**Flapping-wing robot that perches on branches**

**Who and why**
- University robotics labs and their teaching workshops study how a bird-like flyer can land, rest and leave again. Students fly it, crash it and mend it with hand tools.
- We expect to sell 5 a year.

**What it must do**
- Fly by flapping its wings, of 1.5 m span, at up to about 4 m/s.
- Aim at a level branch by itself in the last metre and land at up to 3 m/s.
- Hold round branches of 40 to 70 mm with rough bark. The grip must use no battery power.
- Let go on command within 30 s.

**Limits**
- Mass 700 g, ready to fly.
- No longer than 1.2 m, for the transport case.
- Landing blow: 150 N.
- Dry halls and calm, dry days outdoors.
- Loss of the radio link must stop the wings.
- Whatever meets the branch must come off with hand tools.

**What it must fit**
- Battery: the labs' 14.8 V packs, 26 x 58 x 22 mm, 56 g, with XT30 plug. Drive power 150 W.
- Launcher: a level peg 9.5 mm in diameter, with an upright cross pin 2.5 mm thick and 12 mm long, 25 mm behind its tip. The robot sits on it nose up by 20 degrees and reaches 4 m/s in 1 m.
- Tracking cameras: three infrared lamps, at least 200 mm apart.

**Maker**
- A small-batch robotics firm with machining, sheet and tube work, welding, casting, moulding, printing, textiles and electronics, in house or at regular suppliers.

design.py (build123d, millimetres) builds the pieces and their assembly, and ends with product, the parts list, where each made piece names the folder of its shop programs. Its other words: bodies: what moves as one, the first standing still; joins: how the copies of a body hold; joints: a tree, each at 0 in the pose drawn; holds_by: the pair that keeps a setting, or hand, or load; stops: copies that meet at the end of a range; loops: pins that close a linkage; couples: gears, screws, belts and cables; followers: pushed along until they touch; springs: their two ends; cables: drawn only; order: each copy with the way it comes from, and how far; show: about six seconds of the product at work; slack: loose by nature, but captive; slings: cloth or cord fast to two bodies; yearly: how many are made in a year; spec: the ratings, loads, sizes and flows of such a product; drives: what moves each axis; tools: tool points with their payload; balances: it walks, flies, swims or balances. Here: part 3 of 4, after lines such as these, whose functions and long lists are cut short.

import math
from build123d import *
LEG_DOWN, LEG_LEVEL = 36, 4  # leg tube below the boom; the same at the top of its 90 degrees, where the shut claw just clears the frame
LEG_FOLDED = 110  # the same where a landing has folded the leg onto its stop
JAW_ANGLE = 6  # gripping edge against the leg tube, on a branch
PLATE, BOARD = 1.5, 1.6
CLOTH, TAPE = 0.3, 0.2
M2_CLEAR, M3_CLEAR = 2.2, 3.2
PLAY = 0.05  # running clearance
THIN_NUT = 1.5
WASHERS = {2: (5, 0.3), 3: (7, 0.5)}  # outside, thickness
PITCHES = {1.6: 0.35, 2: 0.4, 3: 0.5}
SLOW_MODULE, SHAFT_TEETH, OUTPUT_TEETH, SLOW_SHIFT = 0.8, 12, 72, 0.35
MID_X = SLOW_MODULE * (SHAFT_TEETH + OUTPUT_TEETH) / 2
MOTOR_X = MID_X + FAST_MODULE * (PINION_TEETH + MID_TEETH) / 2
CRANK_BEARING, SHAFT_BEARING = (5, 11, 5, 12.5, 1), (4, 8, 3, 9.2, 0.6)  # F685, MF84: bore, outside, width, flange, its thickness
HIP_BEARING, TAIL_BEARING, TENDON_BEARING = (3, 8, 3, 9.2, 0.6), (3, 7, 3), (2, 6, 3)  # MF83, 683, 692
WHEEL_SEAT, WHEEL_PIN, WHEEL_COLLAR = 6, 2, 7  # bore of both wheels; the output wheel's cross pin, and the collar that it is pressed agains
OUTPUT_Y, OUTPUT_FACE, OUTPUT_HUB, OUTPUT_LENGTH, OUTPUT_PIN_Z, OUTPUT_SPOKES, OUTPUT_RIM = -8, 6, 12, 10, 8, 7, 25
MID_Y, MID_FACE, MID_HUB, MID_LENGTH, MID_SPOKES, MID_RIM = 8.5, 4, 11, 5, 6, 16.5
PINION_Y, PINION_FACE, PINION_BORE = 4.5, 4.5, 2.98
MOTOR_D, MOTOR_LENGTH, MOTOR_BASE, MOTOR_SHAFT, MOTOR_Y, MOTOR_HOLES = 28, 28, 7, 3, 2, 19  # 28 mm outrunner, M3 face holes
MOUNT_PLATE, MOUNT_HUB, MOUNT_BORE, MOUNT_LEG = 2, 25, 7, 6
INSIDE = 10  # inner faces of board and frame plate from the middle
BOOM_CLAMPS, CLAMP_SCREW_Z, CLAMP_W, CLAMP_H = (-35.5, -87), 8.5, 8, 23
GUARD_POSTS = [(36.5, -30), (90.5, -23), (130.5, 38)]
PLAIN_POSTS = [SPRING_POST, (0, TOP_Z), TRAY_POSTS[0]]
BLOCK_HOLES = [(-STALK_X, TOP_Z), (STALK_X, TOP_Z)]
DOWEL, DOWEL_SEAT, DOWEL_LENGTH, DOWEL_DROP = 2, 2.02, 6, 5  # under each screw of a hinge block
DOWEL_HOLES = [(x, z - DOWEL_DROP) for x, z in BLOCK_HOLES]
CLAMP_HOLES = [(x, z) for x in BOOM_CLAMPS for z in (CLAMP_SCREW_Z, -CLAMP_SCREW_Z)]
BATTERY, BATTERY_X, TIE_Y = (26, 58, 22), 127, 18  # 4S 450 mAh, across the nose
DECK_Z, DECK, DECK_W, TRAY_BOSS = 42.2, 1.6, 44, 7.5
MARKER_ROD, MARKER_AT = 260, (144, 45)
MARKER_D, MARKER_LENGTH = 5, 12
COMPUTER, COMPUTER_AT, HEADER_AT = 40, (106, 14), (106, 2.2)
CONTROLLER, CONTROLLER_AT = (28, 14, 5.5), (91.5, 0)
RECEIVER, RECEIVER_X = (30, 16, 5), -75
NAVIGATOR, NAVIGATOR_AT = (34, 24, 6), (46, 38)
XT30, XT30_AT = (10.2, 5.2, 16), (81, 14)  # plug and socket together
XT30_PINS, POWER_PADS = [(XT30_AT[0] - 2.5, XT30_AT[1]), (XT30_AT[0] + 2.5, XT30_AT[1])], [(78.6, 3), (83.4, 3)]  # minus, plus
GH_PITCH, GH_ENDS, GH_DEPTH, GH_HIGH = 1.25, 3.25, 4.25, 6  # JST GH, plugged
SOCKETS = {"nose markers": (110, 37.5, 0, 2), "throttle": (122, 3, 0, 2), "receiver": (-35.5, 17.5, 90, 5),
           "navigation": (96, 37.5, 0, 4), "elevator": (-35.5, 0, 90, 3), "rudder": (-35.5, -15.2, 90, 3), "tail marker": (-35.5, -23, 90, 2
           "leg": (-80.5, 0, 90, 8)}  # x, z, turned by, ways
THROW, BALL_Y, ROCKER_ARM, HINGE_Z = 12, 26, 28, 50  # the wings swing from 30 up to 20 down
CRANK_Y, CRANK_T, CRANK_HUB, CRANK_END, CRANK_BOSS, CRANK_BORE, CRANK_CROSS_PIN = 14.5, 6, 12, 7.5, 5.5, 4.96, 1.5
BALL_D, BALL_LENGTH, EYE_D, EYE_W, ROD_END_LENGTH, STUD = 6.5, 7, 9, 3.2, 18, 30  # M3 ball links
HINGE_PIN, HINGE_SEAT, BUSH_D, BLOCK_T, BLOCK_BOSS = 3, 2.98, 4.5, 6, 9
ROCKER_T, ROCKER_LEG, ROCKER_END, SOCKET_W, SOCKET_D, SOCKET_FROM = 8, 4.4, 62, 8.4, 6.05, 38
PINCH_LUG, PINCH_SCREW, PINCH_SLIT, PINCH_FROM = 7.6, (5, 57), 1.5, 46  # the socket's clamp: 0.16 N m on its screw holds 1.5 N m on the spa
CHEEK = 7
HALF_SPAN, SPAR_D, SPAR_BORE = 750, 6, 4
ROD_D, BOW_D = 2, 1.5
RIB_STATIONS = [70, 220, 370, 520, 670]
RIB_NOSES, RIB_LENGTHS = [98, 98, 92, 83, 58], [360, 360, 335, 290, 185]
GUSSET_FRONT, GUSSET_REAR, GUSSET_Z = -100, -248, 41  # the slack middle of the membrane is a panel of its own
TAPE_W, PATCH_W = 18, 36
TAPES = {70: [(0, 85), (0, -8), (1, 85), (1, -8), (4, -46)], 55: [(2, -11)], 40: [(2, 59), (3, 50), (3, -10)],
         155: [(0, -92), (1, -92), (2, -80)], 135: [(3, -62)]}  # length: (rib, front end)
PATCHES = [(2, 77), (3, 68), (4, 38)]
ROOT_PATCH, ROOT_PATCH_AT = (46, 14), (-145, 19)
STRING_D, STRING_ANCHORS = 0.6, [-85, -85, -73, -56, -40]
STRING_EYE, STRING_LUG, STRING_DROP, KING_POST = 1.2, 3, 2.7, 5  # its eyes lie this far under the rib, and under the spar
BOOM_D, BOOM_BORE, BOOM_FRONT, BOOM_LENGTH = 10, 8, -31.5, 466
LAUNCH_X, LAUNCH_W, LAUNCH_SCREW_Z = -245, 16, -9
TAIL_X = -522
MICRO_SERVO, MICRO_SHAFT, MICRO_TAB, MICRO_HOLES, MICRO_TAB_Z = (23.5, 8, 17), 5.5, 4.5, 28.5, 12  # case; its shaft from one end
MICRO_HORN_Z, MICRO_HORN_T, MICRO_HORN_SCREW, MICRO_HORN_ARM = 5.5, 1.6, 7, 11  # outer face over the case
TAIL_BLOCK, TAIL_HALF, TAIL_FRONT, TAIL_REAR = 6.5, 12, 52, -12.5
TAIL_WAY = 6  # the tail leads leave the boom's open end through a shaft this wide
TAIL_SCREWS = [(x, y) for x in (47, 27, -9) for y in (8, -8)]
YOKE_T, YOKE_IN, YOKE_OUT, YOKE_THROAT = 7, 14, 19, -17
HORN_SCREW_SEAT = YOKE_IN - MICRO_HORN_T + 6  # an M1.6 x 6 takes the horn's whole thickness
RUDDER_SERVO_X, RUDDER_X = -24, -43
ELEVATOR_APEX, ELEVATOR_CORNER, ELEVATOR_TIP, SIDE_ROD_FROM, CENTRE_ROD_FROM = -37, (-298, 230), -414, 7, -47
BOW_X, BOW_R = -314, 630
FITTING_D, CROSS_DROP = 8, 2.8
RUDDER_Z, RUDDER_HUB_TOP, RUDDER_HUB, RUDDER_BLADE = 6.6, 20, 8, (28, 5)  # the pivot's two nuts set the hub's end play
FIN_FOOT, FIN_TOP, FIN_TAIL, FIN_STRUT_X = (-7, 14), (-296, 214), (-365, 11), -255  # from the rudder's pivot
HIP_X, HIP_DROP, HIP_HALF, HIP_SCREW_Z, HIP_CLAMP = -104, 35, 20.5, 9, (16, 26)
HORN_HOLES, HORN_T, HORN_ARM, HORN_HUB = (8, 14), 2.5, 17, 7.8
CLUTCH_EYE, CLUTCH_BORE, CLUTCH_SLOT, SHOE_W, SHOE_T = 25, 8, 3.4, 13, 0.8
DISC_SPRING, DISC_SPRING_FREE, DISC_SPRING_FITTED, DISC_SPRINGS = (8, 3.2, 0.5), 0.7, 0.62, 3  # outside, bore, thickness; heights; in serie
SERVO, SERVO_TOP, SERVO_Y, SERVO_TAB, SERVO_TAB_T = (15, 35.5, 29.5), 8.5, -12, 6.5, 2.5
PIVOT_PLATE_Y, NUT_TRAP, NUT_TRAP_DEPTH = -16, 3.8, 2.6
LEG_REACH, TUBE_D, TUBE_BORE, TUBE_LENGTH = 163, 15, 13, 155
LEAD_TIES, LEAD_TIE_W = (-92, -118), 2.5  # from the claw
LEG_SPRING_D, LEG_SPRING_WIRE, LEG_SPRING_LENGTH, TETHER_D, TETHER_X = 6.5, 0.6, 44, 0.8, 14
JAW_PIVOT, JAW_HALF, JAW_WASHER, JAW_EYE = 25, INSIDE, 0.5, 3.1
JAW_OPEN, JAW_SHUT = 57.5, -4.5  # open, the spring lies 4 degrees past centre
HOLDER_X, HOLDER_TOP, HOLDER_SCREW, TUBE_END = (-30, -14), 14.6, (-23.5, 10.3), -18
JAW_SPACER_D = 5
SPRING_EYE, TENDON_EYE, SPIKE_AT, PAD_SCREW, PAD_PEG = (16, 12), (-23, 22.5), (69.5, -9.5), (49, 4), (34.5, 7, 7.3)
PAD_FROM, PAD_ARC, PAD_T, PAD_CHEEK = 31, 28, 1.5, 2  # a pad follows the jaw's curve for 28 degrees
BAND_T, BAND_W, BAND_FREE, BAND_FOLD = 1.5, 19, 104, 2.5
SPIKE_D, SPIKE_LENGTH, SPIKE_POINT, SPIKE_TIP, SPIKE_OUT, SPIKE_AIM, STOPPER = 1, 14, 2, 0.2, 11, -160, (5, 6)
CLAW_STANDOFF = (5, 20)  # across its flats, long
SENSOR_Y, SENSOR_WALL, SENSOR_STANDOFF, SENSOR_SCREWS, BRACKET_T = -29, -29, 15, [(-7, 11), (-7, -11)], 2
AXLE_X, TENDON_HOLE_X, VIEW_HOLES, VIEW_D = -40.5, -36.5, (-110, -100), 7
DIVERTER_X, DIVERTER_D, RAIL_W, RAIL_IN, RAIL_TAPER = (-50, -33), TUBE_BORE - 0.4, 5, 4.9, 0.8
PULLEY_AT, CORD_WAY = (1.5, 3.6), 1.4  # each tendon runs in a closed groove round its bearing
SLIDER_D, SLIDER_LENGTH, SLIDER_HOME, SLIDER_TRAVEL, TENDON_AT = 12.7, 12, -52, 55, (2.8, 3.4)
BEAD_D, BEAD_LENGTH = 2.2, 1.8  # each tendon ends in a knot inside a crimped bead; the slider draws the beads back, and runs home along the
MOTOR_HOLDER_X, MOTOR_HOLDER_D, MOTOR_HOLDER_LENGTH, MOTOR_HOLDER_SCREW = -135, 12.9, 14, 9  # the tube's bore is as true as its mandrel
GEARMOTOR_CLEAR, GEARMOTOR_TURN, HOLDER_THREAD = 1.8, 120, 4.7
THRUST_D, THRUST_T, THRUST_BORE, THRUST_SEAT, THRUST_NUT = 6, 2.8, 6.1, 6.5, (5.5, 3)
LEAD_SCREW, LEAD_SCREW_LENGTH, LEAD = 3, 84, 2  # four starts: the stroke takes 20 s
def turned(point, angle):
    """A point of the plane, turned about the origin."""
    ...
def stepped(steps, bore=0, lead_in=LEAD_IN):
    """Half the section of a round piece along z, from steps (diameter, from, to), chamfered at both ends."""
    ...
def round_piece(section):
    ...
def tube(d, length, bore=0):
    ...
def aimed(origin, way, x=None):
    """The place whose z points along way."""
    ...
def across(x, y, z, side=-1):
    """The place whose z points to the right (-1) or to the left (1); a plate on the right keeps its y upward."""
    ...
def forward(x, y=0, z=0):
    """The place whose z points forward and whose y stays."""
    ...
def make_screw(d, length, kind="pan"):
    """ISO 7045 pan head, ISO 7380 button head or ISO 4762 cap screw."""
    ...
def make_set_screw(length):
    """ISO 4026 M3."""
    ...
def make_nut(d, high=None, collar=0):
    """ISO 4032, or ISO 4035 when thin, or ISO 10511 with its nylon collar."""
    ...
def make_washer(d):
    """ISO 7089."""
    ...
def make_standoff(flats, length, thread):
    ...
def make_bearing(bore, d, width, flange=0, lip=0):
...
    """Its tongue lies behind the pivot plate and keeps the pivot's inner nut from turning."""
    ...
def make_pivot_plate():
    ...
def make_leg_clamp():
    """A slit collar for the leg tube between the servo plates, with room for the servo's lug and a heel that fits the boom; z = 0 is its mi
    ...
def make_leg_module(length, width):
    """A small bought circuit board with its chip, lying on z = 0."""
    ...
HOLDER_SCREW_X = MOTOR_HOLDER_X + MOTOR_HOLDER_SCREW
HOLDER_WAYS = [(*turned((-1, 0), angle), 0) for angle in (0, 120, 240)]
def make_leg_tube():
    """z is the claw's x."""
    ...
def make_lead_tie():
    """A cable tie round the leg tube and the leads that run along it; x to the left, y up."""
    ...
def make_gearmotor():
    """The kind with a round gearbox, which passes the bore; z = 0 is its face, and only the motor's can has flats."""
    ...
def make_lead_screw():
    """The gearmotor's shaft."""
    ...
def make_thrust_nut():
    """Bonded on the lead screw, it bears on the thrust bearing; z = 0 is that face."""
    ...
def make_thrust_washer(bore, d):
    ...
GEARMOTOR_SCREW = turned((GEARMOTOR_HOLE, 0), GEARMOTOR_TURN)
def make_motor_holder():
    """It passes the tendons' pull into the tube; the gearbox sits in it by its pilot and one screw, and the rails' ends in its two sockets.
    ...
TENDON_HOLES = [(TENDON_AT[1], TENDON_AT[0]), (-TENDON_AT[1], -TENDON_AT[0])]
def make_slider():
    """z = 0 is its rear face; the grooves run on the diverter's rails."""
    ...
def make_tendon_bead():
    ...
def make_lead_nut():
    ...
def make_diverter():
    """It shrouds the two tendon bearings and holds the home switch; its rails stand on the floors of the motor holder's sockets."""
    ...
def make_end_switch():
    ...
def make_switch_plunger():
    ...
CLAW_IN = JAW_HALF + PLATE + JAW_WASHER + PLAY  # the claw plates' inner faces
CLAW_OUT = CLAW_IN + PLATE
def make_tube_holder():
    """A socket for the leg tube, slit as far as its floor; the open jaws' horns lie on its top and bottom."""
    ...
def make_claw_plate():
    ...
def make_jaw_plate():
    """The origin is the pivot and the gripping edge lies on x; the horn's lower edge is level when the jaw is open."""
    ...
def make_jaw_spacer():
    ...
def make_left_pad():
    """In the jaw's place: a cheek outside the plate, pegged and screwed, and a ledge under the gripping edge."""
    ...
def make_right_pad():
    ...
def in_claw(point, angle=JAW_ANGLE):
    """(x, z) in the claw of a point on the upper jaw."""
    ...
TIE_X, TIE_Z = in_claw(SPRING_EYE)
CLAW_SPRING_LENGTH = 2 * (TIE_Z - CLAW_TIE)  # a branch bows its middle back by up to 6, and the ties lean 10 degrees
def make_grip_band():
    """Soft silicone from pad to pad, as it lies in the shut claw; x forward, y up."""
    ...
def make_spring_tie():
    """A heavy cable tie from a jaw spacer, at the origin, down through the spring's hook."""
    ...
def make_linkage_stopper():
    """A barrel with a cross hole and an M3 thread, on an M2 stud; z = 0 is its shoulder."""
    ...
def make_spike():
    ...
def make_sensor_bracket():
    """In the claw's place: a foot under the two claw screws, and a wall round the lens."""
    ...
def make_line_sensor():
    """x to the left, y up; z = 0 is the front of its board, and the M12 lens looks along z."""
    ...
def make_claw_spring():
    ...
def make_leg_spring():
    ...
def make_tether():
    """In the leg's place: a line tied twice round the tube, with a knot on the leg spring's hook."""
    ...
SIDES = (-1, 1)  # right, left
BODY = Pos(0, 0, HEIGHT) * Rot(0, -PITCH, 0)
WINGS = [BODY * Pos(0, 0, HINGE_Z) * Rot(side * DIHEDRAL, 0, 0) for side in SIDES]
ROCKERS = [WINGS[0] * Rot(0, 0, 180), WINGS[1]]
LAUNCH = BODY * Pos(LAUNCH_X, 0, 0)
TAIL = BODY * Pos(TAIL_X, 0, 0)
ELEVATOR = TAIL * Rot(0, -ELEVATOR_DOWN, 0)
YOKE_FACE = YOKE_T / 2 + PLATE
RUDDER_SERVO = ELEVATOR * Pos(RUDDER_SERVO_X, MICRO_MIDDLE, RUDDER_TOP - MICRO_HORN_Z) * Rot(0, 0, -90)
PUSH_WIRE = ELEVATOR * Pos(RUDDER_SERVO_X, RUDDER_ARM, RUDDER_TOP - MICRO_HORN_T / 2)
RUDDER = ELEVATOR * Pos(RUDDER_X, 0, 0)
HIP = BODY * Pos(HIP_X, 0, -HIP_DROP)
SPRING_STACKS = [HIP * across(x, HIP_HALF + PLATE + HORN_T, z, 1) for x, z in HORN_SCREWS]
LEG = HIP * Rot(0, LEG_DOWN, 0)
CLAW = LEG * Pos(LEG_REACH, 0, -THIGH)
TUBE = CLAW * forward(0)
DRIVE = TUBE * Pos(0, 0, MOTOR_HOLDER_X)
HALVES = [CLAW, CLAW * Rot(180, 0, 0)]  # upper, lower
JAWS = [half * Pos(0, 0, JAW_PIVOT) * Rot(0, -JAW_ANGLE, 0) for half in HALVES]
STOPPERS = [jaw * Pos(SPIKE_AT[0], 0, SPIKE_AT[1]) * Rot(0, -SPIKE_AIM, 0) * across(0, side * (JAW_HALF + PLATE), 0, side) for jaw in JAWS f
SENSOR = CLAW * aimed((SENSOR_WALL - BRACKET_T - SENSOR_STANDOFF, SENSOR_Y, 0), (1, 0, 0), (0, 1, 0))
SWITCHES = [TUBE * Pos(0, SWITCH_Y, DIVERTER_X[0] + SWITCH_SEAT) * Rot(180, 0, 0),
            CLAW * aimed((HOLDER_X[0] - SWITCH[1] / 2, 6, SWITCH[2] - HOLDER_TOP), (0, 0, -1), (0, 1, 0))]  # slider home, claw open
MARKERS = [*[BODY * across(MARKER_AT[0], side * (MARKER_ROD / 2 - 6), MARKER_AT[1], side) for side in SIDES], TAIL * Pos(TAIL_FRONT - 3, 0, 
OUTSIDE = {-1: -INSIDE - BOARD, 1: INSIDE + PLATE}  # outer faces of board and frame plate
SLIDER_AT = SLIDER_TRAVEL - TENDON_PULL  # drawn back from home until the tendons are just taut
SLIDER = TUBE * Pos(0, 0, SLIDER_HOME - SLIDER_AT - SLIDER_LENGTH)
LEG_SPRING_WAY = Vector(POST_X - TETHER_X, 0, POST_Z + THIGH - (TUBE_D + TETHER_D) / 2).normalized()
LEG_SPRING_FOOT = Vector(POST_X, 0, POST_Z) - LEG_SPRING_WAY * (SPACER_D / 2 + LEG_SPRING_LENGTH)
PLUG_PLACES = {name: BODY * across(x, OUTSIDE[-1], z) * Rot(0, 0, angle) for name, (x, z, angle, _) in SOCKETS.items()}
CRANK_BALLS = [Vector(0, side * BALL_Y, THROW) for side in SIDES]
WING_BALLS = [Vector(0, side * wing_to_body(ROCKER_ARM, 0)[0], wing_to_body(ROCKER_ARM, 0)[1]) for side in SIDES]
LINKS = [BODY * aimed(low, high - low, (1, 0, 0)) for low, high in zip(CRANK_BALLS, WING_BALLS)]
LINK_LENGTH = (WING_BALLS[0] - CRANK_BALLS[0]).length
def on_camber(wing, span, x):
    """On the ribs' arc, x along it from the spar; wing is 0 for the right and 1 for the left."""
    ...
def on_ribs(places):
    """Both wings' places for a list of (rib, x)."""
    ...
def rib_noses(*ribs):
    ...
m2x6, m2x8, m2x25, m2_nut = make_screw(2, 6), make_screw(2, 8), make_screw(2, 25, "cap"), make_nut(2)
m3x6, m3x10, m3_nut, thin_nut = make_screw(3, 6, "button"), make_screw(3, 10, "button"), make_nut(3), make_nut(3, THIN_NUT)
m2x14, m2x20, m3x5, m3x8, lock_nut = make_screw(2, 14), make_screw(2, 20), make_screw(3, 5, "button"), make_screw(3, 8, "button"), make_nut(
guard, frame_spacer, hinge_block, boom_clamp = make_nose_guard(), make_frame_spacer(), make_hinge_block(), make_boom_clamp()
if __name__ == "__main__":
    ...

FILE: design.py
    crank, rod_end, ball, rocker, bush = make_crank(), make_rod_end(), make_link_ball(), make_rocker(), make_hinge_bush()
    set_screw, spar, rib_bracket, rib_cap, led, marker_holder = make_set_screw(4), make_spar(), make_rib_bracket(), make_rib_cap(), make_led(), make_marker_holder()
    tail_plate, tail_block, tail_servo, tail_horn = make_tail_plate(), make_tail_block(), make_tail_servo(), make_tail_servo_horn()
    elevator_plate, square_fitting, hip_clamp, disc_spring, servo_plate = make_elevator_plate(), make_square_fitting(), make_hip_clamp(), make_disc_spring(), make_servo_plate()
    claw_plate, jaw_plate, jaw_spacer = make_claw_plate(), make_jaw_plate(), make_jaw_spacer()
    stopper, spike, string_anchor = make_linkage_stopper(), make_spike(), make_string_anchor()
    assembly = Compound(children=[
        BODY * across(0, OUTSIDE[1], 0) * make_frame_plate(),  # Frame plate-1
        BODY * across(0, -INSIDE, 0) * make_main_board(),  # Main board-1
        *[BODY * across(0, y, 0) * guard for y in (OUTSIDE[-1], OUTSIDE[1] + PLATE)],  # Nose guard
        *[BODY * across(x, INSIDE, z) * frame_spacer for x, z in GUARD_POSTS + PLAIN_POSTS],  # Frame spacer
        *[BODY * across(x, OUTSIDE[side] + side * PLATE, z, side) * m2x8 for side in SIDES for x, z in GUARD_POSTS],  # Guard screw
        *[BODY * across(x, OUTSIDE[side], z, side) * m2x6 for side in SIDES for x, z in PLAIN_POSTS + BLOCK_HOLES],  # Frame screw
        *[BODY * aimed((x - BLOCK_T / 2, 0, z), (1, 0, 0), (0, 1, 0)) * hinge_block for x, z in BLOCK_HOLES],  # Hinge block

        *[BODY * across(x, side * (INSIDE + PLATE), z, -side) * round_piece(stepped([(DOWEL, 0, DOWEL_LENGTH)])) for side in SIDES for x, z in DOWEL_HOLES],  # Dowel
        BODY * forward(-22.5, 0, HINGE_Z) * round_piece(stepped([(HINGE_PIN, 0, 45)])),  # Hinge pin-1
        *[BODY * across(x, 0, 0, side) * boom_clamp for side in SIDES for x in BOOM_CLAMPS],  # Boom clamp
        *[BODY * across(x, OUTSIDE[-1], z) * m2x25 for x, z in CLAMP_HOLES],  # Boom screw
        *[BODY * across(x, OUTSIDE[1], z, 1) * m2_nut for x, z in CLAMP_HOLES],  # Boom nut
        BODY * aimed((BOOM_FRONT, 0, 0), (-1, 0, 0), (0, 0, 1)) * make_boom(),  # Boom-1
        BODY * make_battery_tray(),  # Battery tray-1
        BODY * Pos(BATTERY_X, 0, DECK_Z + DECK) * make_battery(),  # Battery-1
        *[BODY * Pos(BATTERY_X, side * TIE_Y, DECK_Z + DECK) * make_battery_tie() for side in SIDES],  # Battery tie
        BODY * across(COMPUTER_AT[0], -INSIDE, COMPUTER_AT[1], 1) * make_companion_computer(),  # Companion computer-1
        BODY * across(XT30_AT[0], OUTSIDE[-1], XT30_AT[1]) * make_battery_plug(),  # Battery plug-1
        *[PLUG_PLACES[name] * make_plug(2) for name in ("nose markers", "throttle", "tail marker")],  # Plug 2
        *[PLUG_PLACES[name] * make_plug(3) for name in ("elevator", "rudder")],  # Plug 3
        PLUG_PLACES["navigation"] * make_plug(4),  # Plug 4-1
        PLUG_PLACES["receiver"] * make_plug(5),  # Plug 5-1
        PLUG_PLACES["leg"] * make_plug(8),  # Plug 8-1
        BODY * across(CONTROLLER_AT[0], INSIDE, CONTROLLER_AT[1]) * boxed(*CONTROLLER),  # Speed controller-1
        BODY * Pos(RECEIVER_X, 0, CLAMP_H / 2) * boxed(*RECEIVER),  # Receiver-1
        BODY * Pos(NAVIGATOR_AT[0], 0, NAVIGATOR_AT[1]) * boxed(*NAVIGATOR, 3),  # Navigation module-1
        BODY * across(MARKER_AT[0], MARKER_ROD / 2, MARKER_AT[1]) * make_rod("Marker rod"),  # Marker rod-1
        *[place * marker_holder for place in MARKERS],  # Marker holder
        *[place * Pos(0, 0, MARKER_LENGTH) * led for place in MARKERS],  # Marker lamp
        BODY * across(MOTOR_X, MOTOR_Y, 0, 1) * make_motor_mount(),  # Motor mount-1
        *[BODY * across(x, OUTSIDE[1], z, 1) * make_washer(2) for x, z in MOUNT_SCREWS],  # Mount washer
        *[BODY * across(x, OUTSIDE[1] + WASHERS[2][1], z, 1) * m2x6 for x, z in MOUNT_SCREWS],  # Mount screw
        BODY * across(MOTOR_X, MOTOR_Y, 0, 1) * make_flap_motor(),  # Flap motor-1
        BODY * across(MOTOR_X, MOTOR_Y, 0, 1) * make_flap_rotor(),  # Flap rotor-1
        *[BODY * across(MOTOR_X, MOTOR_Y + MOUNT_PLATE, side * MOTOR_HOLES / 2, 1) * m3x6 for side in SIDES],  # Motor screw
        BODY * across(MOTOR_X, PINION_Y, 0, 1) * make_motor_pinion(),  # Motor pinion-1
        BODY * across(MID_X, MID_Y, 0) * make_middle_wheel(),  # Middle wheel-1
        BODY * across(MID_X, 0, 0, 1) * Rot(0, 0, 180 / SHAFT_TEETH) * make_pinion_shaft(),  # Pinion shaft-1
        *[BODY * across(MID_X, side * INSIDE, 0, side) * make_bearing(*SHAFT_BEARING) for side in SIDES],  # Shaft bearing
        *[BODY * across(MID_X, side * INSIDE, 0, side) * make_inner_ring(*SHAFT_BEARING) for side in SIDES],  # Shaft bearing ring
        BODY * across(0, OUTPUT_Y, 0, 1) * make_output_wheel(),  # Output wheel-1
        BODY * across(0, 0, 0, 1) * make_crankshaft(),  # Crankshaft-1
        *[BODY * across(0, side * INSIDE, 0, side) * make_bearing(*CRANK_BEARING) for side in SIDES],  # Crank bearing
        *[BODY * across(0, side * INSIDE, 0, side) * make_inner_ring(*CRANK_BEARING) for side in SIDES],  # Crank bearing ring
        *[BODY * aimed((0, side * CRANK_Y, 0), (0, side, 0), (-side, 0, 0)) * crank for side in SIDES],  # Crank
        BODY * forward(0, CROSS_PINS[1][0]) * make_coiled_pin(WHEEL_PIN, OUTPUT_HUB),  # Wheel pin-1
        *[BODY * forward(0, y) * make_coiled_pin(d, CRANK_HUB) for y, d in CROSS_PINS[::2]],  # Cross pin
        *[BODY * across(0, side * (BALL_Y + BALL_LENGTH / 2), THROW, side) * make_screw(3, 14, "cap") for side in SIDES],  # Crank pin
        *[BODY * across(*centre) * ball for centre in CRANK_BALLS],  # Link ball
        *[BODY * forward(*centre) * ball for centre in WING_BALLS],  # Link ball
        *[link * Rot(0, 0, 90) * rod_end for link in LINKS],  # Rod end
        *[link * Pos(0, 0, LINK_LENGTH) * Rot(180, 0, 0) * rod_end for link in LINKS],  # Rod end
        *[link * Pos(0, 0, (LINK_LENGTH + STUD) / 2) * round_piece(stepped([(3, -STUD, 0)])) for link in LINKS],  # Link stud
        *[link * Pos(0, 0, z) * thin_nut for link in LINKS for z in (ROD_END_LENGTH, LINK_LENGTH - ROD_END_LENGTH - THIN_NUT)],  # Link nut
        *[place * rocker for place in ROCKERS],  # Rocker
        *[place * forward(x) * bush for place in ROCKERS for x, _ in KNUCKLES],  # Hinge bush
        *[place * forward(CHEEK, ROCKER_ARM) * make_screw(3, 2 * CHEEK, "button") for place in ROCKERS],  # Rocker pin
        *[place * aimed((0, SOCKET_FROM, 0), (0, 1, 0), (1, 0, 0)) * spar for place in ROCKERS],  # Spar
        *[place * aimed((*PINCH_SCREW, -ROCKER_T / 2), (0, 0, -1)) * make_screw(2, ROCKER_T, "cap") for place in ROCKERS],  # Spar screw
        *[place * Pos(0, RIB_STATIONS[0], 0) * make_root_bracket() for place in ROCKERS],  # Root bracket
        *[place * Pos(0, span, 0) * rib_bracket for place in ROCKERS for span in RIB_STATIONS[1:]],  # Rib bracket
        *[place * make_rib(RIB_LENGTHS[0]) for place in rib_noses(0, 1)],  # Inner rib
        *[place * make_rib(RIB_LENGTHS[2]) for place in rib_noses(2)],  # Middle rib
        *[place * make_rib(RIB_LENGTHS[3]) for place in rib_noses(3)],  # Outer rib
        *[place * make_rib(RIB_LENGTHS[4]) for place in rib_noses(4)],  # Tip rib
        *[place * forward(0) * rib_cap for place in rib_noses(*range(5))],  # Rib cap
        *[place * string_anchor for place in on_ribs(list(enumerate(STRING_ANCHORS)))],  # String anchor
        WINGS[0] * make_right_membrane(),  # Right membrane-1
        WINGS[1] * make_left_membrane(),  # Left membrane-1
        BODY * Pos(GUSSET_REAR, 0, GUSSET_Z - CLOTH) * Rot(0, -math.degrees(math.atan(GUSSET_SLOPE)), 0) * make_gusset(),  # Gusset-1
        *[place * make_rib_tape(40) for place in on_ribs(TAPES[40])],  # Tape 40
        *[place * make_rib_tape(55) for place in on_ribs(TAPES[55])],  # Tape 55
        *[place * make_rib_tape(70) for place in on_ribs(TAPES[70])],  # Tape 70
        *[place * make_rib_tape(135) for place in on_ribs(TAPES[135])],  # Tape 135
        *[place * make_rib_tape(155) for place in on_ribs(TAPES[155])],  # Tape 155
        *[place * make_rib_tape(TAPE_W, PATCH_W) for place in on_ribs(PATCHES)],  # Nose patch
        *[on_camber(wing, ROOT_PATCH_AT[1], ROOT_PATCH_AT[0]) * make_root_patch() for wing in (0, 1)],  # Root patch
        WINGS[0] * make_right_tip_patch(),  # Right tip patch-1
        WINGS[1] * make_left_tip_patch(),  # Left tip patch-1
        LAUNCH * make_launch_bracket(),  # Launch bracket-1
        LAUNCH * STUB_PLACE * make_launch_stub(),  # Launch stub-1
        LAUNCH * across(0, -LAUNCH_W / 2, LAUNCH_SCREW_Z) * make_screw(3, 20, "button"),  # Launch screw-1
        LAUNCH * across(0, LAUNCH_W / 2, LAUNCH_SCREW_Z, 1) * m3_nut,  # Launch nut-1
        *[TAIL * Rot(angle, 0, 0) * tail_block for angle in (180, 0)],  # Tail block
        *[TAIL * Rot(angle, 0, 0) * Pos(0, 0, TAIL_BLOCK) * tail_plate for angle in (180, 0)],  # Tail plate
        *[TAIL * Pos(x, y, TAIL_BLOCK + PLATE) * m2x20 for x, y in TAIL_SCREWS],  # Tail screw
        *[TAIL * Pos(x, y, -TAIL_BLOCK - PLATE) * Rot(180, 0, 0) * make_nut(2, collar=0.6) for x, y in TAIL_SCREWS],  # Tail nut
        *[place * tail_servo for place in (TAIL * across(0, MICRO_SERVO[2] / 2, 0, 1), RUDDER_SERVO)],  # Tail servo
        *[place * tail_horn for place in (ELEVATOR * across(0, MICRO_SERVO[2] / 2, 0, 1), RUDDER_SERVO)],  # Tail servo horn
        TAIL * across(0, -TAIL_SEAT, 0) * make_bearing(*TAIL_BEARING),  # Tail bearing-1
        TAIL * across(0, -TAIL_SEAT, 0) * make_inner_ring(*TAIL_BEARING),  # Tail bearing ring-1
        ELEVATOR * make_elevator_yoke(),  # Elevator yoke-1
        *[ELEVATOR * Pos(0, 0, z) * elevator_plate for z in (-YOKE_FACE, YOKE_T / 2)],  # Elevator plate
        ELEVATOR * across(0, -YOKE_OUT, 0) * m3x10,  # Elevator pivot-1
        ELEVATOR * across(0, -YOKE_IN, 0, 1) * thin_nut,  # Thin nut-1
        ELEVATOR * across(0, YOKE_OUT, 0, 1) * m2x8,  # Horn centre screw-1
        ELEVATOR * across(-MICRO_HORN_SCREW, HORN_SCREW_SEAT, 0, 1) * make_screw(1.6, 6, "cap"),  # Horn arm screw-1
        ELEVATOR * CENTRE_ROD * make_rod("Centre rod"),  # Centre rod-1
        *[ELEVATOR * rod * forward(SIDE_ROD_FROM) * make_rod("Side rod") for rod in SIDE_RODS],  # Side rod
        ELEVATOR * Pos(BOW_CENTRE, 0, -CROSS_DROP) * make_tail_bow(),  # Tail bow-1
        ELEVATOR * Pos(BOW_X, 0, 0) * square_fitting,  # Square fitting-1
        ELEVATOR * SIDE_RODS[0] * Pos(BOW_CROSSING, 0, 0) * make_right_fitting(),  # Right fitting-1
        ELEVATOR * SIDE_RODS[1] * Pos(BOW_CROSSING, 0, 0) * make_left_fitting(),  # Left fitting-1
        ELEVATOR * Pos(0, 0, ROD_D / 2) * make_elevator_skin(),  # Elevator skin-1
        *[ELEVATOR * Pos(x, y, -YOKE_FACE) * Rot(180, 0, 0) * m2x14 for x, y, _ in YOKE_HOLES[:2]],  # Rudder servo screw
        *[ELEVATOR * Pos(x, y, YOKE_FACE + 1) * m2_nut for x, y, _ in YOKE_HOLES[:2]],  # Rudder servo nut
        RUDDER * Pos(0, 0, RUDDER_HUB_TOP + 0.1) * make_screw(3, 30, "button"),  # Rudder pivot-1
        RUDDER * Pos(0, 0, YOKE_FACE) * thin_nut,  # Thin nut-2
        RUDDER * Pos(0, 0, -YOKE_FACE) * Rot(180, 0, 0) * lock_nut,  # Rudder nut-1
        RUDDER * make_rudder_root(),  # Rudder root-1
        *[RUDDER * Pos(0, 0, z) * bush for z in RUDDER_BUSHES],  # Hinge bush
        RUDDER * FIN_SPAR * make_rod("Fin spar"),  # Fin spar-1
        RUDDER * FIN_KEEL * make_rod("Fin keel"),  # Fin keel-1
        RUDDER * Pos(FIN_STRUT_X, -CROSS_DROP, FIN_TAIL[1] - FITTING_D / 2) * make_rod("Fin strut"),  # Fin strut-1
        RUDDER * across(FIN_STRUT_X, 0, FIN_TAIL[1], 1) * square_fitting,  # Square fitting-2
        RUDDER * across(FIN_STRUT_X, 0, FIN_STRUT_TOP, 1) * Rot(0, 0, FIN_ANGLE) * make_fin_fitting(),  # Fin fitting-1
        RUDDER * across(0, ROD_D / 2 + CLOTH, 0) * make_fin_skin(),  # Fin skin-1
        PUSH_WIRE * make_push_wire(),  # Push wire-1
        *[BODY * across(HIP_X, 0, 0, side) * hip_clamp for side in SIDES],  # Hip clamp
        HIP * across(0, -HIP_HALF, 0) * make_hip_plate(),  # Hip plate-1
        HIP * Rot(0, 0, 180) * across(0, -HIP_HALF, 0) * make_clutch_plate(),  # Clutch plate-1
        *[HIP * across(x, -HIP_HALF - PLATE, z) * make_screw(3, 50, "cap") for x, z in HIP_SCREWS],  # Hip screw
        *[HIP * across(x, HIP_HALF + PLATE, z, 1) * lock_nut for x, z in HIP_SCREWS],  # Hip nut
        HIP * across(0, -HIP_HALF, 0) * make_bearing(*HIP_BEARING),  # Hip bearing-1
        HIP * across(0, -HIP_HALF, 0) * make_inner_ring(*HIP_BEARING),  # Hip bearing ring-1
        HIP * across(0, 0, 0, 1) * make_hip_servo_shaft(),  # Hip servo shaft-1
        HIP * across(0, HIP_HALF + PLATE, 0, 1) * make_hip_horn(),  # Hip horn-1
        HIP * across(0, HIP_HALF + PLATE + HORN_T, 0, 1) * m3x8,  # Spline screw-1
        HIP * across(0, HIP_HALF, 0) * make_clutch_shoe(),  # Clutch shoe-1
        *[HIP * across(x, HIP_HALF - SHOE_T, z) * make_screw(3, 12, "button") for x, z in HORN_SCREWS],  # Hip horn screw
        *[stack * Pos(0, 0, (k + 0.5) * DISC_SPRING_FITTED) * Rot(180 * k, 0, 0) * disc_spring for k in range(DISC_SPRINGS) for stack in SPRING_STACKS],  # Disc spring
        *[stack * Pos(0, 0, DISC_SPRINGS * DISC_SPRING_FITTED) * lock_nut for stack in SPRING_STACKS],  # Hip horn nut
        LEG * across(0, 0, 0, 1) * make_hip_servo(),  # Hip servo-1
        *[LEG * across(0, y, 0) * servo_plate for y in (-INSIDE, INSIDE + PLATE)],  # Servo plate
        LEG * across(0, INSIDE - SERVO_TAB_T, 0) * make_servo_spacer(),  # Servo spacer-1
        LEG * across(0, -INSIDE - PLATE, 0) * make_pivot_spacer(),  # Pivot spacer-1
        LEG * across(0, PIVOT_PLATE_Y, 0) * make_pivot_plate(),  # Pivot plate-1
        LEG * across(0, HIP_BEARING[4] - HIP_BEARING[2] - HIP_HALF, 0) * m3x10,  # Hip pivot-1
        *[LEG * across(0, y, 0, side) * m3_nut for y, side in ((PIVOT_PLATE_Y - PLATE, -1), (PIVOT_PLATE_Y, 1))],  # Hip pivot nut
        *[LEG * across(x, PIVOT_PLATE_Y - PLATE, z) * make_screw(3, 35, "button") for x, z in SERVO_UPPER],  # Servo screw
        *[LEG * across(x, INSIDE + PLATE, z, 1) * lock_nut for x, z in SERVO_UPPER],  # Servo nut
        LEG * across(0, 0, 0) * make_leg_clamp(),  # Leg clamp-1
        *[LEG * across(x, -INSIDE - PLATE, z) * m2x25 for x, z in LEG_SCREWS],  # Leg screw
        *[LEG * across(x, INSIDE + PLATE, z, 1) * m2_nut for x, z in LEG_SCREWS],  # Leg nut
        LEG * aimed((-SERVO[0] / 2, 0, -10), (-1, 0, 0), (0, 0, 1)) * make_leg_module(21, 17.8),  # Leg controller-1
        LEG * aimed((SERVO[0] / 2, 0, -12), (1, 0, 0), (0, 0, 1)) * make_leg_module(13, 10),  # Motor driver-1
        LEG * aimed(LEG_SPRING_FOOT, LEG_SPRING_WAY) * make_leg_spring(),  # Leg spring-1
        LEG * make_tether(),  # Tether-1
        TUBE * make_leg_tube(),  # Leg tube-1
        *[CLAW * aimed((x, 0, 0), (1, 0, 0), (0, 1, 0)) * make_lead_tie() for x in LEAD_TIES],  # Lead tie
        DRIVE * Rot(0, 0, GEARMOTOR_TURN) * make_gearmotor(),  # Gearmotor-1
        DRIVE * make_lead_screw(),  # Lead screw-1
        DRIVE * Pos(0, 0, THRUST_SEAT - THRUST_T) * make_thrust_nut(),  # Thrust nut-1
        DRIVE * make_motor_holder(),  # Motor holder-1
        DRIVE * Pos(0, 0, THRUST_SEAT - THRUST_T / 2) * make_thrust_washer(LEAD_SCREW + 0.2, THRUST_D),  # Thrust bearing-1
        DRIVE * Pos(0, 0, THRUST_SEAT - THRUST_T) * make_thrust_washer(LEAD_SCREW, THRUST_D - 0.2),  # Thrust bearing ring-1
        DRIVE * Pos(*GEARMOTOR_SCREW, MOTOR_HOLDER_LENGTH) * make_screw(1.6, 16, "cap"),  # Gearmotor screw-1
        *[TUBE * aimed(Vector(way) * TUBE_D / 2 + Vector(0, 0, HOLDER_SCREW_X), way) * m3x5 for way in HOLDER_WAYS],  # Holder screw
        SLIDER * make_slider(),  # Slider-1
        SLIDER * make_lead_nut(),  # Lead nut-1
        *[SLIDER * Pos(x, y, 0) * make_tendon_bead() for x, y in TENDON_HOLES],  # Tendon bead
        TUBE * make_diverter(),  # Diverter-1
        *[CLAW * across(AXLE_X, 0, 0, side) * make_bearing(*TENDON_BEARING) for side in SIDES],  # Tendon bearing
        *[CLAW * across(AXLE_X, 0, 0, side) * make_inner_ring(*TENDON_BEARING) for side in SIDES],  # Tendon bearing ring
        CLAW * across(AXLE_X, -TUBE_D / 2, 0) * make_screw(2, 20, "cap"),  # Diverter axle-1
        CLAW * across(AXLE_X, TUBE_D / 2, 0, 1) * make_nut(2, collar=0.6),  # Diverter nut-1
        *[place * make_end_switch() for place in SWITCHES],  # End switch
        *[place * make_switch_plunger() for place in SWITCHES],  # Switch plunger
        CLAW * across(0, 0, 0) * make_tube_holder(),  # Tube holder-1
        *[CLAW * across(0, side * CLAW_IN, 0, side) * claw_plate for side in SIDES],  # Claw plate
        *[half * across(HOLDER_SCREW[0], half_side * CLAW_OUT, HOLDER_SCREW[1], half_side) * make_screw(3, 35, "cap") for half, half_side in zip(HALVES, (1, -1))],  # Claw screw
        CLAW * make_sensor_bracket(),  # Sensor bracket-1
        SENSOR * make_line_sensor(),  # Line sensor-1
        *[SENSOR * Pos(x, y, 0) * make_standoff(4, SENSOR_STANDOFF, 2) for x, y in SENSOR_SCREWS],  # Sensor standoff
        *[SENSOR * Pos(x, y, -BOARD) * Rot(180, 0, 0) * m2x6 for x, y in SENSOR_SCREWS],  # Sensor screw
        *[SENSOR * Pos(x, y, SENSOR_STANDOFF + BRACKET_T) * m2x6 for x, y in SENSOR_SCREWS],  # Sensor screw
        *[jaw * across(0, y, 0) * jaw_plate for jaw in JAWS for y in (-JAW_HALF, JAW_HALF + PLATE)],  # Jaw plate
        *[jaw * across(x, JAW_HALF, z) * jaw_spacer for jaw in JAWS for x, z in (SPRING_EYE, TENDON_EYE)],  # Jaw spacer
        *[CLAW * across(HOLDER_SCREW[0], -CLAW_OUT - BRACKET_T, side * HOLDER_SCREW[1]) * make_washer(3) for side in SIDES],  # Claw washer
        *[CLAW * across(HOLDER_SCREW[0], -CLAW_OUT - BRACKET_T - WASHERS[3][1], side * HOLDER_SCREW[1]) * make_standoff(*CLAW_STANDOFF, 3) for side in SIDES],  # Claw standoff
        *[jaw * across(x, side * (JAW_HALF + PLATE), z, side) * m3x6 for jaw in JAWS for x, z in (SPRING_EYE, TENDON_EYE) for side in SIDES],  # Jaw screw

        *[half * across(0, side * (JAW_HALF - PLAY), JAW_PIVOT, -side) * m3x8 for half in HALVES for side in SIDES],  # Jaw pivot
        *[half * across(0, side * (CLAW_IN - JAW_WASHER), JAW_PIVOT, side) * tube(7, JAW_WASHER, M3_CLEAR) for half in HALVES for side in SIDES],  # Jaw washer
        *[half * across(0, side * CLAW_OUT, JAW_PIVOT, side) * lock_nut for half in HALVES for side in SIDES],  # Jaw nut
        *[jaw * make_right_pad() for jaw in JAWS],  # Right pad
        *[jaw * make_left_pad() for jaw in JAWS],  # Left pad
        *[jaw * across(PAD_SCREW[0], side * (JAW_HALF + PLATE + PAD_CHEEK), PAD_SCREW[1], side) * m2x6 for jaw in JAWS for side in SIDES],  # Pad screw
        *[jaw * across(PAD_SCREW[0], side * JAW_HALF, PAD_SCREW[1], -side) * m2_nut for jaw in JAWS for side in SIDES],  # Pad nut
        *[place * stopper for place in STOPPERS],  # Linkage stopper
        *[place * Pos(0, 0, -PLATE) * Rot(180, 0, 0) * m2_nut for place in STOPPERS],  # Stopper nut
        *[place * forward(SPIKE_OUT - SPIKE_LENGTH, 0, 1.5) * spike for place in STOPPERS],  # Spike
        *[place * Pos(0, 0, 1.5 + SPIKE_D / 2 + 4) * set_screw for place in STOPPERS],  # Spike screw
        *[half * Pos(TIE_X, 0, TIE_Z) * make_spring_tie() for half in HALVES],  # Spring tie
        CLAW * Pos(TIE_X, 0, -CLAW_SPRING_LENGTH / 2) * Rot(0, 0, 90) * make_claw_spring(),  # Claw spring-1
        CLAW * across(0, BAND_W / 2, 0) * make_grip_band(),  # Grip band-1
    ])


# ================================================================ the product
def copies(name, *numbers):
    return [f"{name}-{k}" for k in numbers]


def all_of(name, count):
    return copies(name, *range(1, count + 1))


def of_wing(wing, name, each):
    """One wing's share of a piece's copies."""
    return copies(name, *range(wing * each + 1, (wing + 1) * each + 1))


def at(place, x=0, y=0, z=0):
    return [round(v, 4) for v in (place * Pos(x, y, z)).position]


def way(place, x, y, z):
    return [round(v, 6) for v in ((place * Pos(x, y, z)).position - place.position).normalized()]


def made(folder, material, finish, **more):
    return {"folder": folder, "material": material, "finish": finish, **more}


def carbon(folder):
    return made(folder, "phenolic laminate", "#1d1d1f plastic")


def printed(folder, finish="#202022 plastic"):
    return made(folder, "PA12", finish)


def bought(name, grams, finish, material="steel", **more):
    return {"bought": name, "grams": grams, "finish": finish, "material": material, **more}


def tapped(d, start, end, male=False):
    return {"male": male, "d": d, "pitch": PITCHES[d], "from": list(start), "to": list(end)}


def bearing(piece, name, grams):
    return {piece: bought(name, grams * 0.7, "steel"), f"{piece} ring": bought(name, grams * 0.3, "steel")}


def carbon_rod(d, length, bore=0, **more):
    """Stock rod or tube, ordered cut to length."""
    name = f"carbon fibre tube {d} x {bore} x {length}" if bore else f"pultruded carbon rod {d} x {length}"
    return bought(name, round(0.0012 * (d * d - bore * bore) * length, 1), "#1d1d1f plastic", "carbon fibre", **more)


def tape(length, width=TAPE_W):
    """Bought on the roll, and cut with scissors as it is laid"""
    return bought(f"self-adhesive ripstop tape {width} x {length}", round(0.00008 * length * width, 2), "#17171a fabric", "fabric")


def put(names, place, x, y, z, travel=30):
    """A step of the order: these copies come in from that way of the place."""
    return {"put": [names] if isinstance(names, str) else names, "from": way(place, x, y, z), "travel": travel}


def first(name):
    return {"put": [name] if isinstance(name, str) else name}


def laid(name, how):
    return {"put": [name] if isinstance(name, str) else name, "in_place": how}


def group(name, *steps):
    return {"group": name, "steps": list(steps)}


STANDARD = {
    "ISO7045 M2x6": ["Frame screw", "Mount screw", "Sensor screw", "Pad screw"],
    "ISO7045 M2x8": ["Guard screw", "Horn centre screw"], "ISO4762 M2x8": ["Spar screw"], "ISO7045 M2x14": ["Rudder servo screw"],
    "ISO7045 M2x20": ["Tail screw"], "ISO4762 M2x20": ["Diverter axle"], "ISO4762 M2x25": ["Boom screw", "Leg screw"],
    "ISO7380 M3x5": ["Holder screw"], "ISO7380 M3x6": ["Motor screw", "Jaw screw"], "ISO7380 M3x8": ["Spline screw", "Jaw pivot"],
    "ISO7380 M3x10": ["Elevator pivot", "Hip pivot"], "ISO7380 M3x12": ["Hip horn screw"], "ISO7380 M3x14": ["Rocker pin"], "ISO7380 M3x20": ["Launch screw"],
    "ISO7380 M3x30": ["Rudder pivot"], "ISO7380 M3x35": ["Servo screw"], "ISO4762 M1.6x6": ["Horn arm screw"], "ISO4762 M1.6x16": ["Gearmotor screw"],
    "ISO4762 M3x14": ["Crank pin"], "ISO4762 M3x35": ["Claw screw"], "ISO4762 M3x50": ["Hip screw"], "ISO4026 M3x4": ["Spike screw"],
    "ISO10511 M2": ["Diverter nut", "Tail nut"], "ISO4032 M2": ["Boom nut", "Rudder servo nut", "Leg nut", "Pad nut", "Stopper nut"],
    "ISO4032 M3": ["Launch nut", "Hip pivot nut"], "ISO4035 M3": ["Thin nut", "Link nut"], "ISO10511 M3": ["Jaw nut", "Rudder nut", "Hip nut", "Hip horn nut", "Servo nut"],
    "ISO2338 2x6": ["Dowel"], "ISO7089 M2": ["Mount washer"], "ISO7089 M3": ["Claw washer"], "NYLON M3": ["Jaw washer"], "ROD M3x30": ["Link stud"], "LED 3": ["Marker lamp"],
    "BEARING 683": ["Tail bearing", "Tail bearing ring"]}
CARBON = ["Frame plate", "Nose guard", "Launch stub", "Tail plate", "Elevator plate", "Hip plate", "Clutch plate", "Servo plate", "Pivot plate", "Leg tube", "Claw plate", "Jaw plate"]
PRINTED = ["Boom clamp", "Battery tray", "Marker holder", "Rib cap", "String anchor", "Launch bracket", "Tail block", "Elevator yoke", "Square fitting", "Left fitting", "Right fitting",
           "Fin fitting", "Rudder root", "Hip clamp", "Servo spacer", "Pivot spacer", "Leg clamp", "Diverter", "Tube holder", "Sensor bracket",
           "Left pad", "Right pad"]
ALUMINIUM = ["Hinge block", "Motor mount", "Crank", "Rocker", "Motor holder"]
FLAP_MOTOR = "brushless outrunner motor 28 x 28, 1130 rpm/V, 16 V 150 W"
HIP_SERVO = "metal-geared mini servo 35.5 x 15 x 29.5, 7.4 V 2 A, 2 N m"
TAIL_SERVO = "high-voltage micro servo 23.5 x 8 x 17, 7.4 V 1 A, 0.5 N m"
GEARMOTOR = "N20 gear motor 6 V 3 W with round 12 mm gearbox and 6 mm pilot, 380:1, 85 rpm, with a T3 lead screw of 2 mm lead as its shaft"
END_SWITCH = "subminiature plunger switch 12 V 50 mA"
WING_TAPES = {**{f"Tape {length}": [rib for rib, _ in places] for length, places in TAPES.items()}, "Nose patch": [rib for rib, _ in PATCHES]}


def folder_of(name):
    return name.lower().replace(" ", "_")


def wing_ribs(wing):
    return [*of_wing(wing, "Inner rib", 2), *[f"{name} rib-{wing + 1}" for name in ("Middle", "Outer", "Tip")]]


def wing_brackets(wing):
    return [f"Root bracket-{wing + 1}", *of_wing(wing, "Rib bracket", 4)]


def wing_tapes(wing):
    """Each tape of one wing, with its rib."""
    return [(copy, wing_ribs(wing)[rib]) for name, ribs in WING_TAPES.items() for copy, rib in zip(of_wing(wing, name, len(ribs)), ribs)]


def wing_cloth(wing):
    side = ("Right", "Left")[wing]
    return f"{side} membrane-1", f"{side} tip patch-1", f"Root patch-{wing + 1}"


def wing_body(wing):
    return [*[f"{name}-{wing + 1}" for name in ("Rocker", "Rocker pin", "Spar", "Spar screw")], f"Link ball-{wing + 3}", *of_wing(wing, "Hinge bush", 2),
            *wing_brackets(wing), *of_wing(wing, "Rib cap", 5), *of_wing(wing, "String anchor", 5), *wing_ribs(wing), *wing_cloth(wing), *[copy for copy, _ in wing_tapes(wing)]]


def wing_joins(wing):
    membrane, tip_patch, root_patch = wing_cloth(wing)
    joins = [[bush, f"Rocker-{wing + 1}", "press"] for bush in of_wing(wing, "Hinge bush", 2)] + [[tip_patch, membrane, "glue"], [root_patch, membrane, "glue"]]
    joins.append([f"Rocker-{wing + 1}", f"Spar-{wing + 1}", "clamp"])
    for bracket, rib, cap, anchor in zip(wing_brackets(wing), wing_ribs(wing), of_wing(wing, "Rib cap", 5), of_wing(wing, "String anchor", 5)):
        joins += [[bracket, f"Spar-{wing + 1}", "glue"], [rib, bracket, "glue"], [cap, rib, "glue"], [anchor, rib, "glue"], [membrane, bracket, "glue"]]
    return joins + [[copy, membrane, "glue"] for copy, _ in wing_tapes(wing)]


def wing_steps(wing):
    place, name = WINGS[wing], ("right wing", "left wing")[wing]
    membrane, tip_patch, root_patch = wing_cloth(wing)
    tapes = [copy for copy, _ in wing_tapes(wing)]
    return [group(name, first(f"Spar-{wing + 1}"), *[put(bracket, place, 0, SIDES[wing], 0, HALF_SPAN - span + 10) for bracket, span in zip(wing_brackets(wing), RIB_STATIONS)],
                  put(wing_ribs(wing), place, 0, 0, 1), put(of_wing(wing, "Rib cap", 5), place, 1, 0, -0.07, 10), put(of_wing(wing, "String anchor", 5), place, 0, 0, -1),
                  put(membrane, place, 0, 0, 1, 50),
                  put([copy for copy in tapes if "Tape" in copy], place, 0, 0, -1, 50), put([*[copy for copy in tapes if "patch" in copy], tip_patch, root_patch], place, 0, 0, -1, 50)),
            put(f"@{name}", place, 0, SIDES[wing], 0, 60), put(f"Spar screw-{wing + 1}", ROCKERS[wing], 0, 0, -1, 10)]


def jaw_body(jaw):
    return [*[copy for name in ("Jaw plate", "Jaw spacer", "Pad screw", "Pad nut", "Linkage stopper", "Stopper nut", "Spike", "Spike screw") for copy in of_wing(jaw, name, 2)],
            *of_wing(jaw, "Jaw screw", 4), *[f"{name}-{jaw + 1}" for name in ("Right pad", "Left pad", "Spring tie")]]


def jaw_steps(jaw):
    place, name = JAWS[jaw], ("upper jaw", "lower jaw")[jaw]
    steps = [first(of_wing(jaw, "Jaw plate", 2)[0]), put(of_wing(jaw, "Jaw spacer", 2), place, 0, 1, 0), put(of_wing(jaw, "Jaw screw", 4)[::2], place, 0, -1, 0),
             put(of_wing(jaw, "Jaw plate", 2)[1], place, 0, 1, 0), put(of_wing(jaw, "Jaw screw", 4)[1::2], place, 0, 1, 0)]
    for k, (side, pad) in enumerate(zip(SIDES, ("Right pad", "Left pad"))):
        n = 2 * jaw + k + 1
        steps += [put([f"{pad}-{jaw + 1}", f"Linkage stopper-{n}"], place, 0, side, 0), put(f"Pad screw-{n}", place, 0, side, 0), put([f"Pad nut-{n}", f"Stopper nut-{n}"], place, 0, -side, 0, 5),
                  put(f"Spike-{n}", STOPPERS[n - 1], -1, 0, 0, 15), put(f"Spike screw-{n}", place, 0, side, 0)]
    pivots = [step for k, side in enumerate(SIDES) for n in [2 * jaw + k + 1]
              for step in (put(f"Jaw pivot-{n}", place, 0, -side, 0, 9), put(f"Jaw nut-{n}", place, 0, side, 0))]
    washers = [put(washer, place, 0, -side, 0, 9) for washer, side in zip(of_wing(jaw, "Jaw washer", 2), SIDES)]
    return [group(name, *steps), *washers, put(f"@{name}", HALVES[jaw], 0, 0, 1, 60), *pivots]


LEG_BODY = [*[f"{name}-1" for name in ("Hip servo", "Servo spacer", "Pivot spacer", "Pivot plate", "Hip pivot", "Hip bearing ring", "Leg clamp", "Tube holder", "Leg controller",
                                       "Motor driver", "Tether", "Leg tube", "Gearmotor", "Motor holder", "Thrust bearing", "Gearmotor screw", "Diverter", "Diverter axle", "Diverter nut",
                                       "Sensor bracket", "Line sensor", "Claw spring", "Grip band")],
            *[copy for name in ("Servo plate", "Hip pivot nut", "Servo screw", "Servo nut", "Tendon bearing ring", "End switch", "Claw plate", "Claw screw",
                                "Claw washer", "Claw standoff", "Sensor standoff", "Lead tie") for copy in all_of(name, 2)],
            *[copy for name in ("Leg screw", "Leg nut", "Holder screw") for copy in all_of(name, 3)],
            *[copy for name in ("Sensor screw", "Jaw pivot", "Jaw washer", "Jaw nut") for copy in all_of(name, 4)]]
ELEVATOR_RODS = ["Centre rod-1", "Side rod-1", "Side rod-2"]
ELEVATOR_FITTINGS = ["Square fitting-1", "Right fitting-1", "Left fitting-1"]
ELEVATOR_BODY = ["Elevator yoke-1", *all_of("Elevator plate", 2), "Elevator pivot-1", *all_of("Thin nut", 2), "Horn centre screw-1", "Horn arm screw-1", *ELEVATOR_RODS,
                 *ELEVATOR_FITTINGS, "Tail bow-1", "Elevator skin-1", "Tail servo horn-1", "Tail bearing ring-1", "Tail servo-2", *all_of("Rudder servo screw", 2),
                 *all_of("Rudder servo nut", 2), "Rudder pivot-1", "Rudder nut-1"]
ACROSS = way(BODY, 0, 1, 0)
HIP_RANGE = [LEG_DOWN - LEG_FOLDED, LEG_DOWN - LEG_LEVEL]
CLUTCH_RANGE = [HIP_RANGE[0], math.degrees((CLUTCH_SLOT - 3) / 2 / HORN_HOLES[0])]  # from the heel's stop to the ends of the slots
JAW_RANGE = [JAW_SHUT - JAW_ANGLE, JAW_OPEN - JAW_ANGLE]
SLIDER_RANGE = [-SLIDER_AT, SLIDER_TRAVEL - SLIDER_AT]

PLUGS = ["Battery plug-1", *all_of("Plug 2", 3), *all_of("Plug 3", 2), "Plug 4-1", "Plug 5-1", "Plug 8-1"]
RED, BLACK, WHITE, ORANGE, YELLOW = "#c8281e rubber", "black rubber", "#e6e4de rubber", "#d9701e rubber", "#d9cf5a plastic"
PLUG_TOP = OUTSIDE[-1] - GH_HIGH


def run(body, place, *points):
    """A stretch of cable on one body: points (x, y, z) of a place, each followed by its direction where that is fixed."""
    return [(body, Vector(at(place, *p[:3])), way(place, *p[3:]) if p[3:] else None) for p in points]


def cable(d, colours, *stretches):
    """A lead of one core for each colour, lying side by side round its way."""
    points = [point for stretch in stretches for point in stretch]
    chords = [(b[1] - a[1]).normalized() for a, b in zip(points, points[1:])]
    ways = [Vector(fixed) if fixed else (a + b).normalized() for (*_, fixed), a, b in zip(points, chords[:1] + chords, chords + chords[-1:])]
    lay = d / 2 / math.sin(math.pi / len(colours)) if colours[1:] else 0
    cores, side = [[] for _ in colours], Plane((0, 0, 0), z_dir=ways[0]).x_dir
    for (body, spot, _), heading in zip(points, ways):
        side = (side - heading * side.dot(heading)).normalized()
        for k, core in enumerate(cores):
            u, v = turned((lay, 0), 360 * k / len(colours))
            core.append([body, *[[round(c, 3) for c in vector] for vector in (spot + side * u + heading.cross(side) * v, heading)]])
    return [{"d": d, "finish": colour, "through": core} for colour, core in zip(colours, cores)]


def from_plug(name, *points, aside=0):
    x, z, *_ = SOCKETS[name]
    return run("frame", BODY, (x, PLUG_TOP, z + aside, 0, -1, 0), *points)


def through_boom(plug, window, y, z, *points):
    """From a plug in through a window of the board, outside the output wheel's rim, then through the boom and down out of the tail mount."""
    (x0, z0), (x1, z1), aside = SOCKETS[plug][:2], window, 1.2 * z
    return from_plug(plug, ((x0 + x1) / 2, PLUG_TOP - 5, (z0 + z1) / 2), (x1, PLUG_TOP + 2, z1, 0, 1, 0), (x1, -2, z1, 0, 1, 0), (BOOM_FRONT + 6, 3, z1 / 2),
                     (BOOM_FRONT, y, z, -1, 0, 0), (TAIL_X + BOOM_END + 1, aside, 0, -1, 0, 0), (TAIL_X + BOOM_END - TAIL_WAY / 2, aside, -4, 0, 0, -1),
                     (TAIL_X + BOOM_END - TAIL_WAY / 2, aside, -TAIL_BLOCK - PLATE - 1, 0, 0, -1), *points)


def to_leg_controller(y, z, *points):
    return run("leg", LEG, *points, (-SERVO[0] / 2 - 1.2, y, z, 1, 0, 0))


def to_nose_marker(side, rise):
    """Along the marker rod, and into a lamp's holder."""
    x, z = MARKER_AT[0], MARKER_AT[1] + rise
    end = side * (MARKER_ROD / 2 + MARKER_LENGTH - 10.5)
    return run("frame", BODY, (x + 5.5, side * 25, z, 0, side, 0), (x + 1.6, side * 50, z, 0, side, 0), (x + 1.6, end - side * 20, z, 0, side, 0), (x + 7, end - side * 5, z), (x + 0.3, end, z, -1, 0, 0))


def backward(stretch):
    return [(body, spot, fixed and [-c for c in fixed]) for body, spot, fixed in reversed(stretch)]


def bowstring(wing, rib):
    body, span = ("right wing", "left wing")[wing], RIB_STATIONS[rib]
    under_spar = [(x, SIDES[wing] * span, -KING_POST) for x in (STRING_LUG, -STRING_LUG)]
    return cable(STRING_D, [YELLOW], run(body, on_camber(wing, span, RIB_NOSES[rib]), (0, 0, -STRING_DROP)), run(body, WINGS[wing], *under_spar),
                 run(body, on_camber(wing, span, STRING_ANCHORS[rib]), (-STRING_LUG / 2, 0, -STRING_DROP)))


def tendon(name, half):
    """From the slider round the far side of its bearing, and out through the tube to the jaw's horn."""
    (y, z), (pulley_y, pulley_z) = TENDON_AT, PULLEY_AT
    r, (eye_x, eye_z) = (TENDON_BEARING[1] + TETHER_D) / 2, in_claw(TENDON_EYE)
    return cable(TETHER_D, [YELLOW], run(f"{name} bead", half, (SLIDER_HOME - SLIDER_AT - SLIDER_LENGTH - BEAD_LENGTH / 2, y, -z, 1, 0, 0)), run("slider", half, (SLIDER_HOME - SLIDER_AT, y, -z, 1, 0, 0)),
                 run("leg", half, (DIVERTER_X[0], pulley_y, -pulley_z, 1, 0, 0), (AXLE_X, pulley_y, -r - 0.1, 1, 0, 0), (AXLE_X + r + 0.1, pulley_y, 0, 0, 0, 1), (TENDON_HOLE_X, 1, TUBE_D / 2, 0.2, -0.1, 1)),
                 run(f"{name} jaw", half, (eye_x - 0.8, 0, eye_z - JAW_SPACER_D / 2 + 0.1)))


LEADS = [
    *[cable(2.2, [colour], run("frame", BODY, (BATTERY_X + 2 * side, -BATTERY[1] / 2, 55, 0, -1, 0), (118 + 2 * side, -39, 47), (92 + 2 * side, -39, 21), (x, OUTSIDE[-1] - XT30[2], z, 0, 1, 0)))
      for side, colour, (x, z) in zip(SIDES, (BLACK, RED), XT30_PINS)],
    *[cable(2.2, [colour], run("frame", BODY, (x, OUTSIDE[-1], z, 0, -1, 0), (x + 6, -22, z - 9), (x + 13.5, OUTSIDE[-1], -15.5, 0, 1, 0), (x + 13.5, -1, -15.5, 0, 1, 0),
                               (x + 13.5, INSIDE - CONTROLLER[2] / 2, -CONTROLLER[1] / 2, 0, 0, 1))) for colour, (x, z) in zip((BLACK, RED), POWER_PADS)],
    *[cable(2.2, [RED], run("frame", BODY, (MOTOR_X + x, -1.5, z, 1, 0, -0.5), (81, -1.5, 2.6 * k - 12), (94, -2, 3 * k - 7), (101, INSIDE - CONTROLLER[2], 3.5 * k, 0, 1, 0)))
      for k in (-1, 0, 1) for x, z in [turned((MOTOR_D / 2, 0), 10 * k - 35)]],
    cable(0.8, [WHITE, BLACK], from_plug("throttle", (118, -23, -3), (112, -13, -9, 0, 1, 0), (112, 0, -9, 0, 1, 0), (CONTROLLER_AT[0] + CONTROLLER[0] / 2, 7, -5, -1, 0, 0))),
    cable(0.8, [BLACK] * 4, from_plug("navigation", (90, -23, 40), (78, -15, 45), (70, -6, 44), (NAVIGATOR_AT[0] + NAVIGATOR[0] / 2, -3, 42, -1, 0, 0))),
    cable(0.8, [BLACK], from_plug("nose markers", (115, -23, 39), (138, -19, 39), (148, -18, 42), aside=0.6), to_nose_marker(-1, 0.4)),
    cable(0.8, [BLACK], backward(to_nose_marker(-1, -0.4)), to_nose_marker(1, -0.4)),
    cable(0.8, [BLACK], from_plug("nose markers", (115, -23, 37), (138, -21, 37.5), (150.5, -10, 43), aside=-0.6), to_nose_marker(1, 0.4)),
    cable(0.8, [WHITE] * 3, from_plug("receiver", (-40, -22.5, 16.5), (-44.5, -11, 14.5, 0, 1, 0), (-51, -4, 15), (RECEIVER_X + RECEIVER[0] / 2, -3, 14, -1, 0, 0))),
    cable(0.8, [RED, BLACK, ORANGE], through_boom("elevator", (-28.5, 17), 1, 1.5, (-484, 3, -30), (-497, 3, -46), (-514, 1, -33), (TAIL_X + MICRO_MIDDLE, 0, -MICRO_SERVO[1] / 2, 0, 0, 1))),
    cable(0.8, [RED, BLACK, ORANGE], through_boom("rudder", (-29.6, -14), 1, -1.5, (-490, -5, -24), (-503, -7, -37), (-526, -5, -32)), run("elevator", ELEVATOR, (RUDDER_SERVO_X, 0, RUDDER_TOP - MICRO_HORN_Z - MICRO_SERVO[2], 0, 0, 1))),
    cable(0.8, [WHITE] * 2, through_boom("tail marker", (-30, -17), 2.8, 0, (-488, -2, -18), (-468, -6, -13), (-464, -13, -2), (-464, -6, 13), (TAIL_X + TAIL_FRONT - 2.7, 0, TAIL_BLOCK + PLATE + MARKER_LENGTH - 4.5, -1, 0, 0))),
    cable(0.9, [WHITE] * 4, from_plug("leg", (-83, -28, -4.5), (-100, -34, -16.5), (-122, -25, -24.5), aside=2.5), to_leg_controller(0, -2, (-21, -7, 0))),
    cable(0.9, [WHITE] * 4, from_plug("leg", (-83, -26, -9.5), (-100, -32, -21.5), (-122, -26, -31), aside=-2.5), run("leg", LEG, (-22, -12, -17), (-SERVO[0] / 2, -6, -24, 1, 0, 0))),
    cable(0.8, [ORANGE], to_leg_controller(6, -18.5, (-SERVO[0] / 2, -3.5, -24, -1, 0, 0), (-15, 1, -21))),
    cable(0.8, [RED, BLACK, ORANGE, ORANGE], to_leg_controller(-7.4, -12, (SERVO[0] / 2 + 1.2, -3, -17, 1, 0, 0), (15, -10, -16), (8, -17.5, -14), (-8, -18, -13), (-15, -13, -12))),
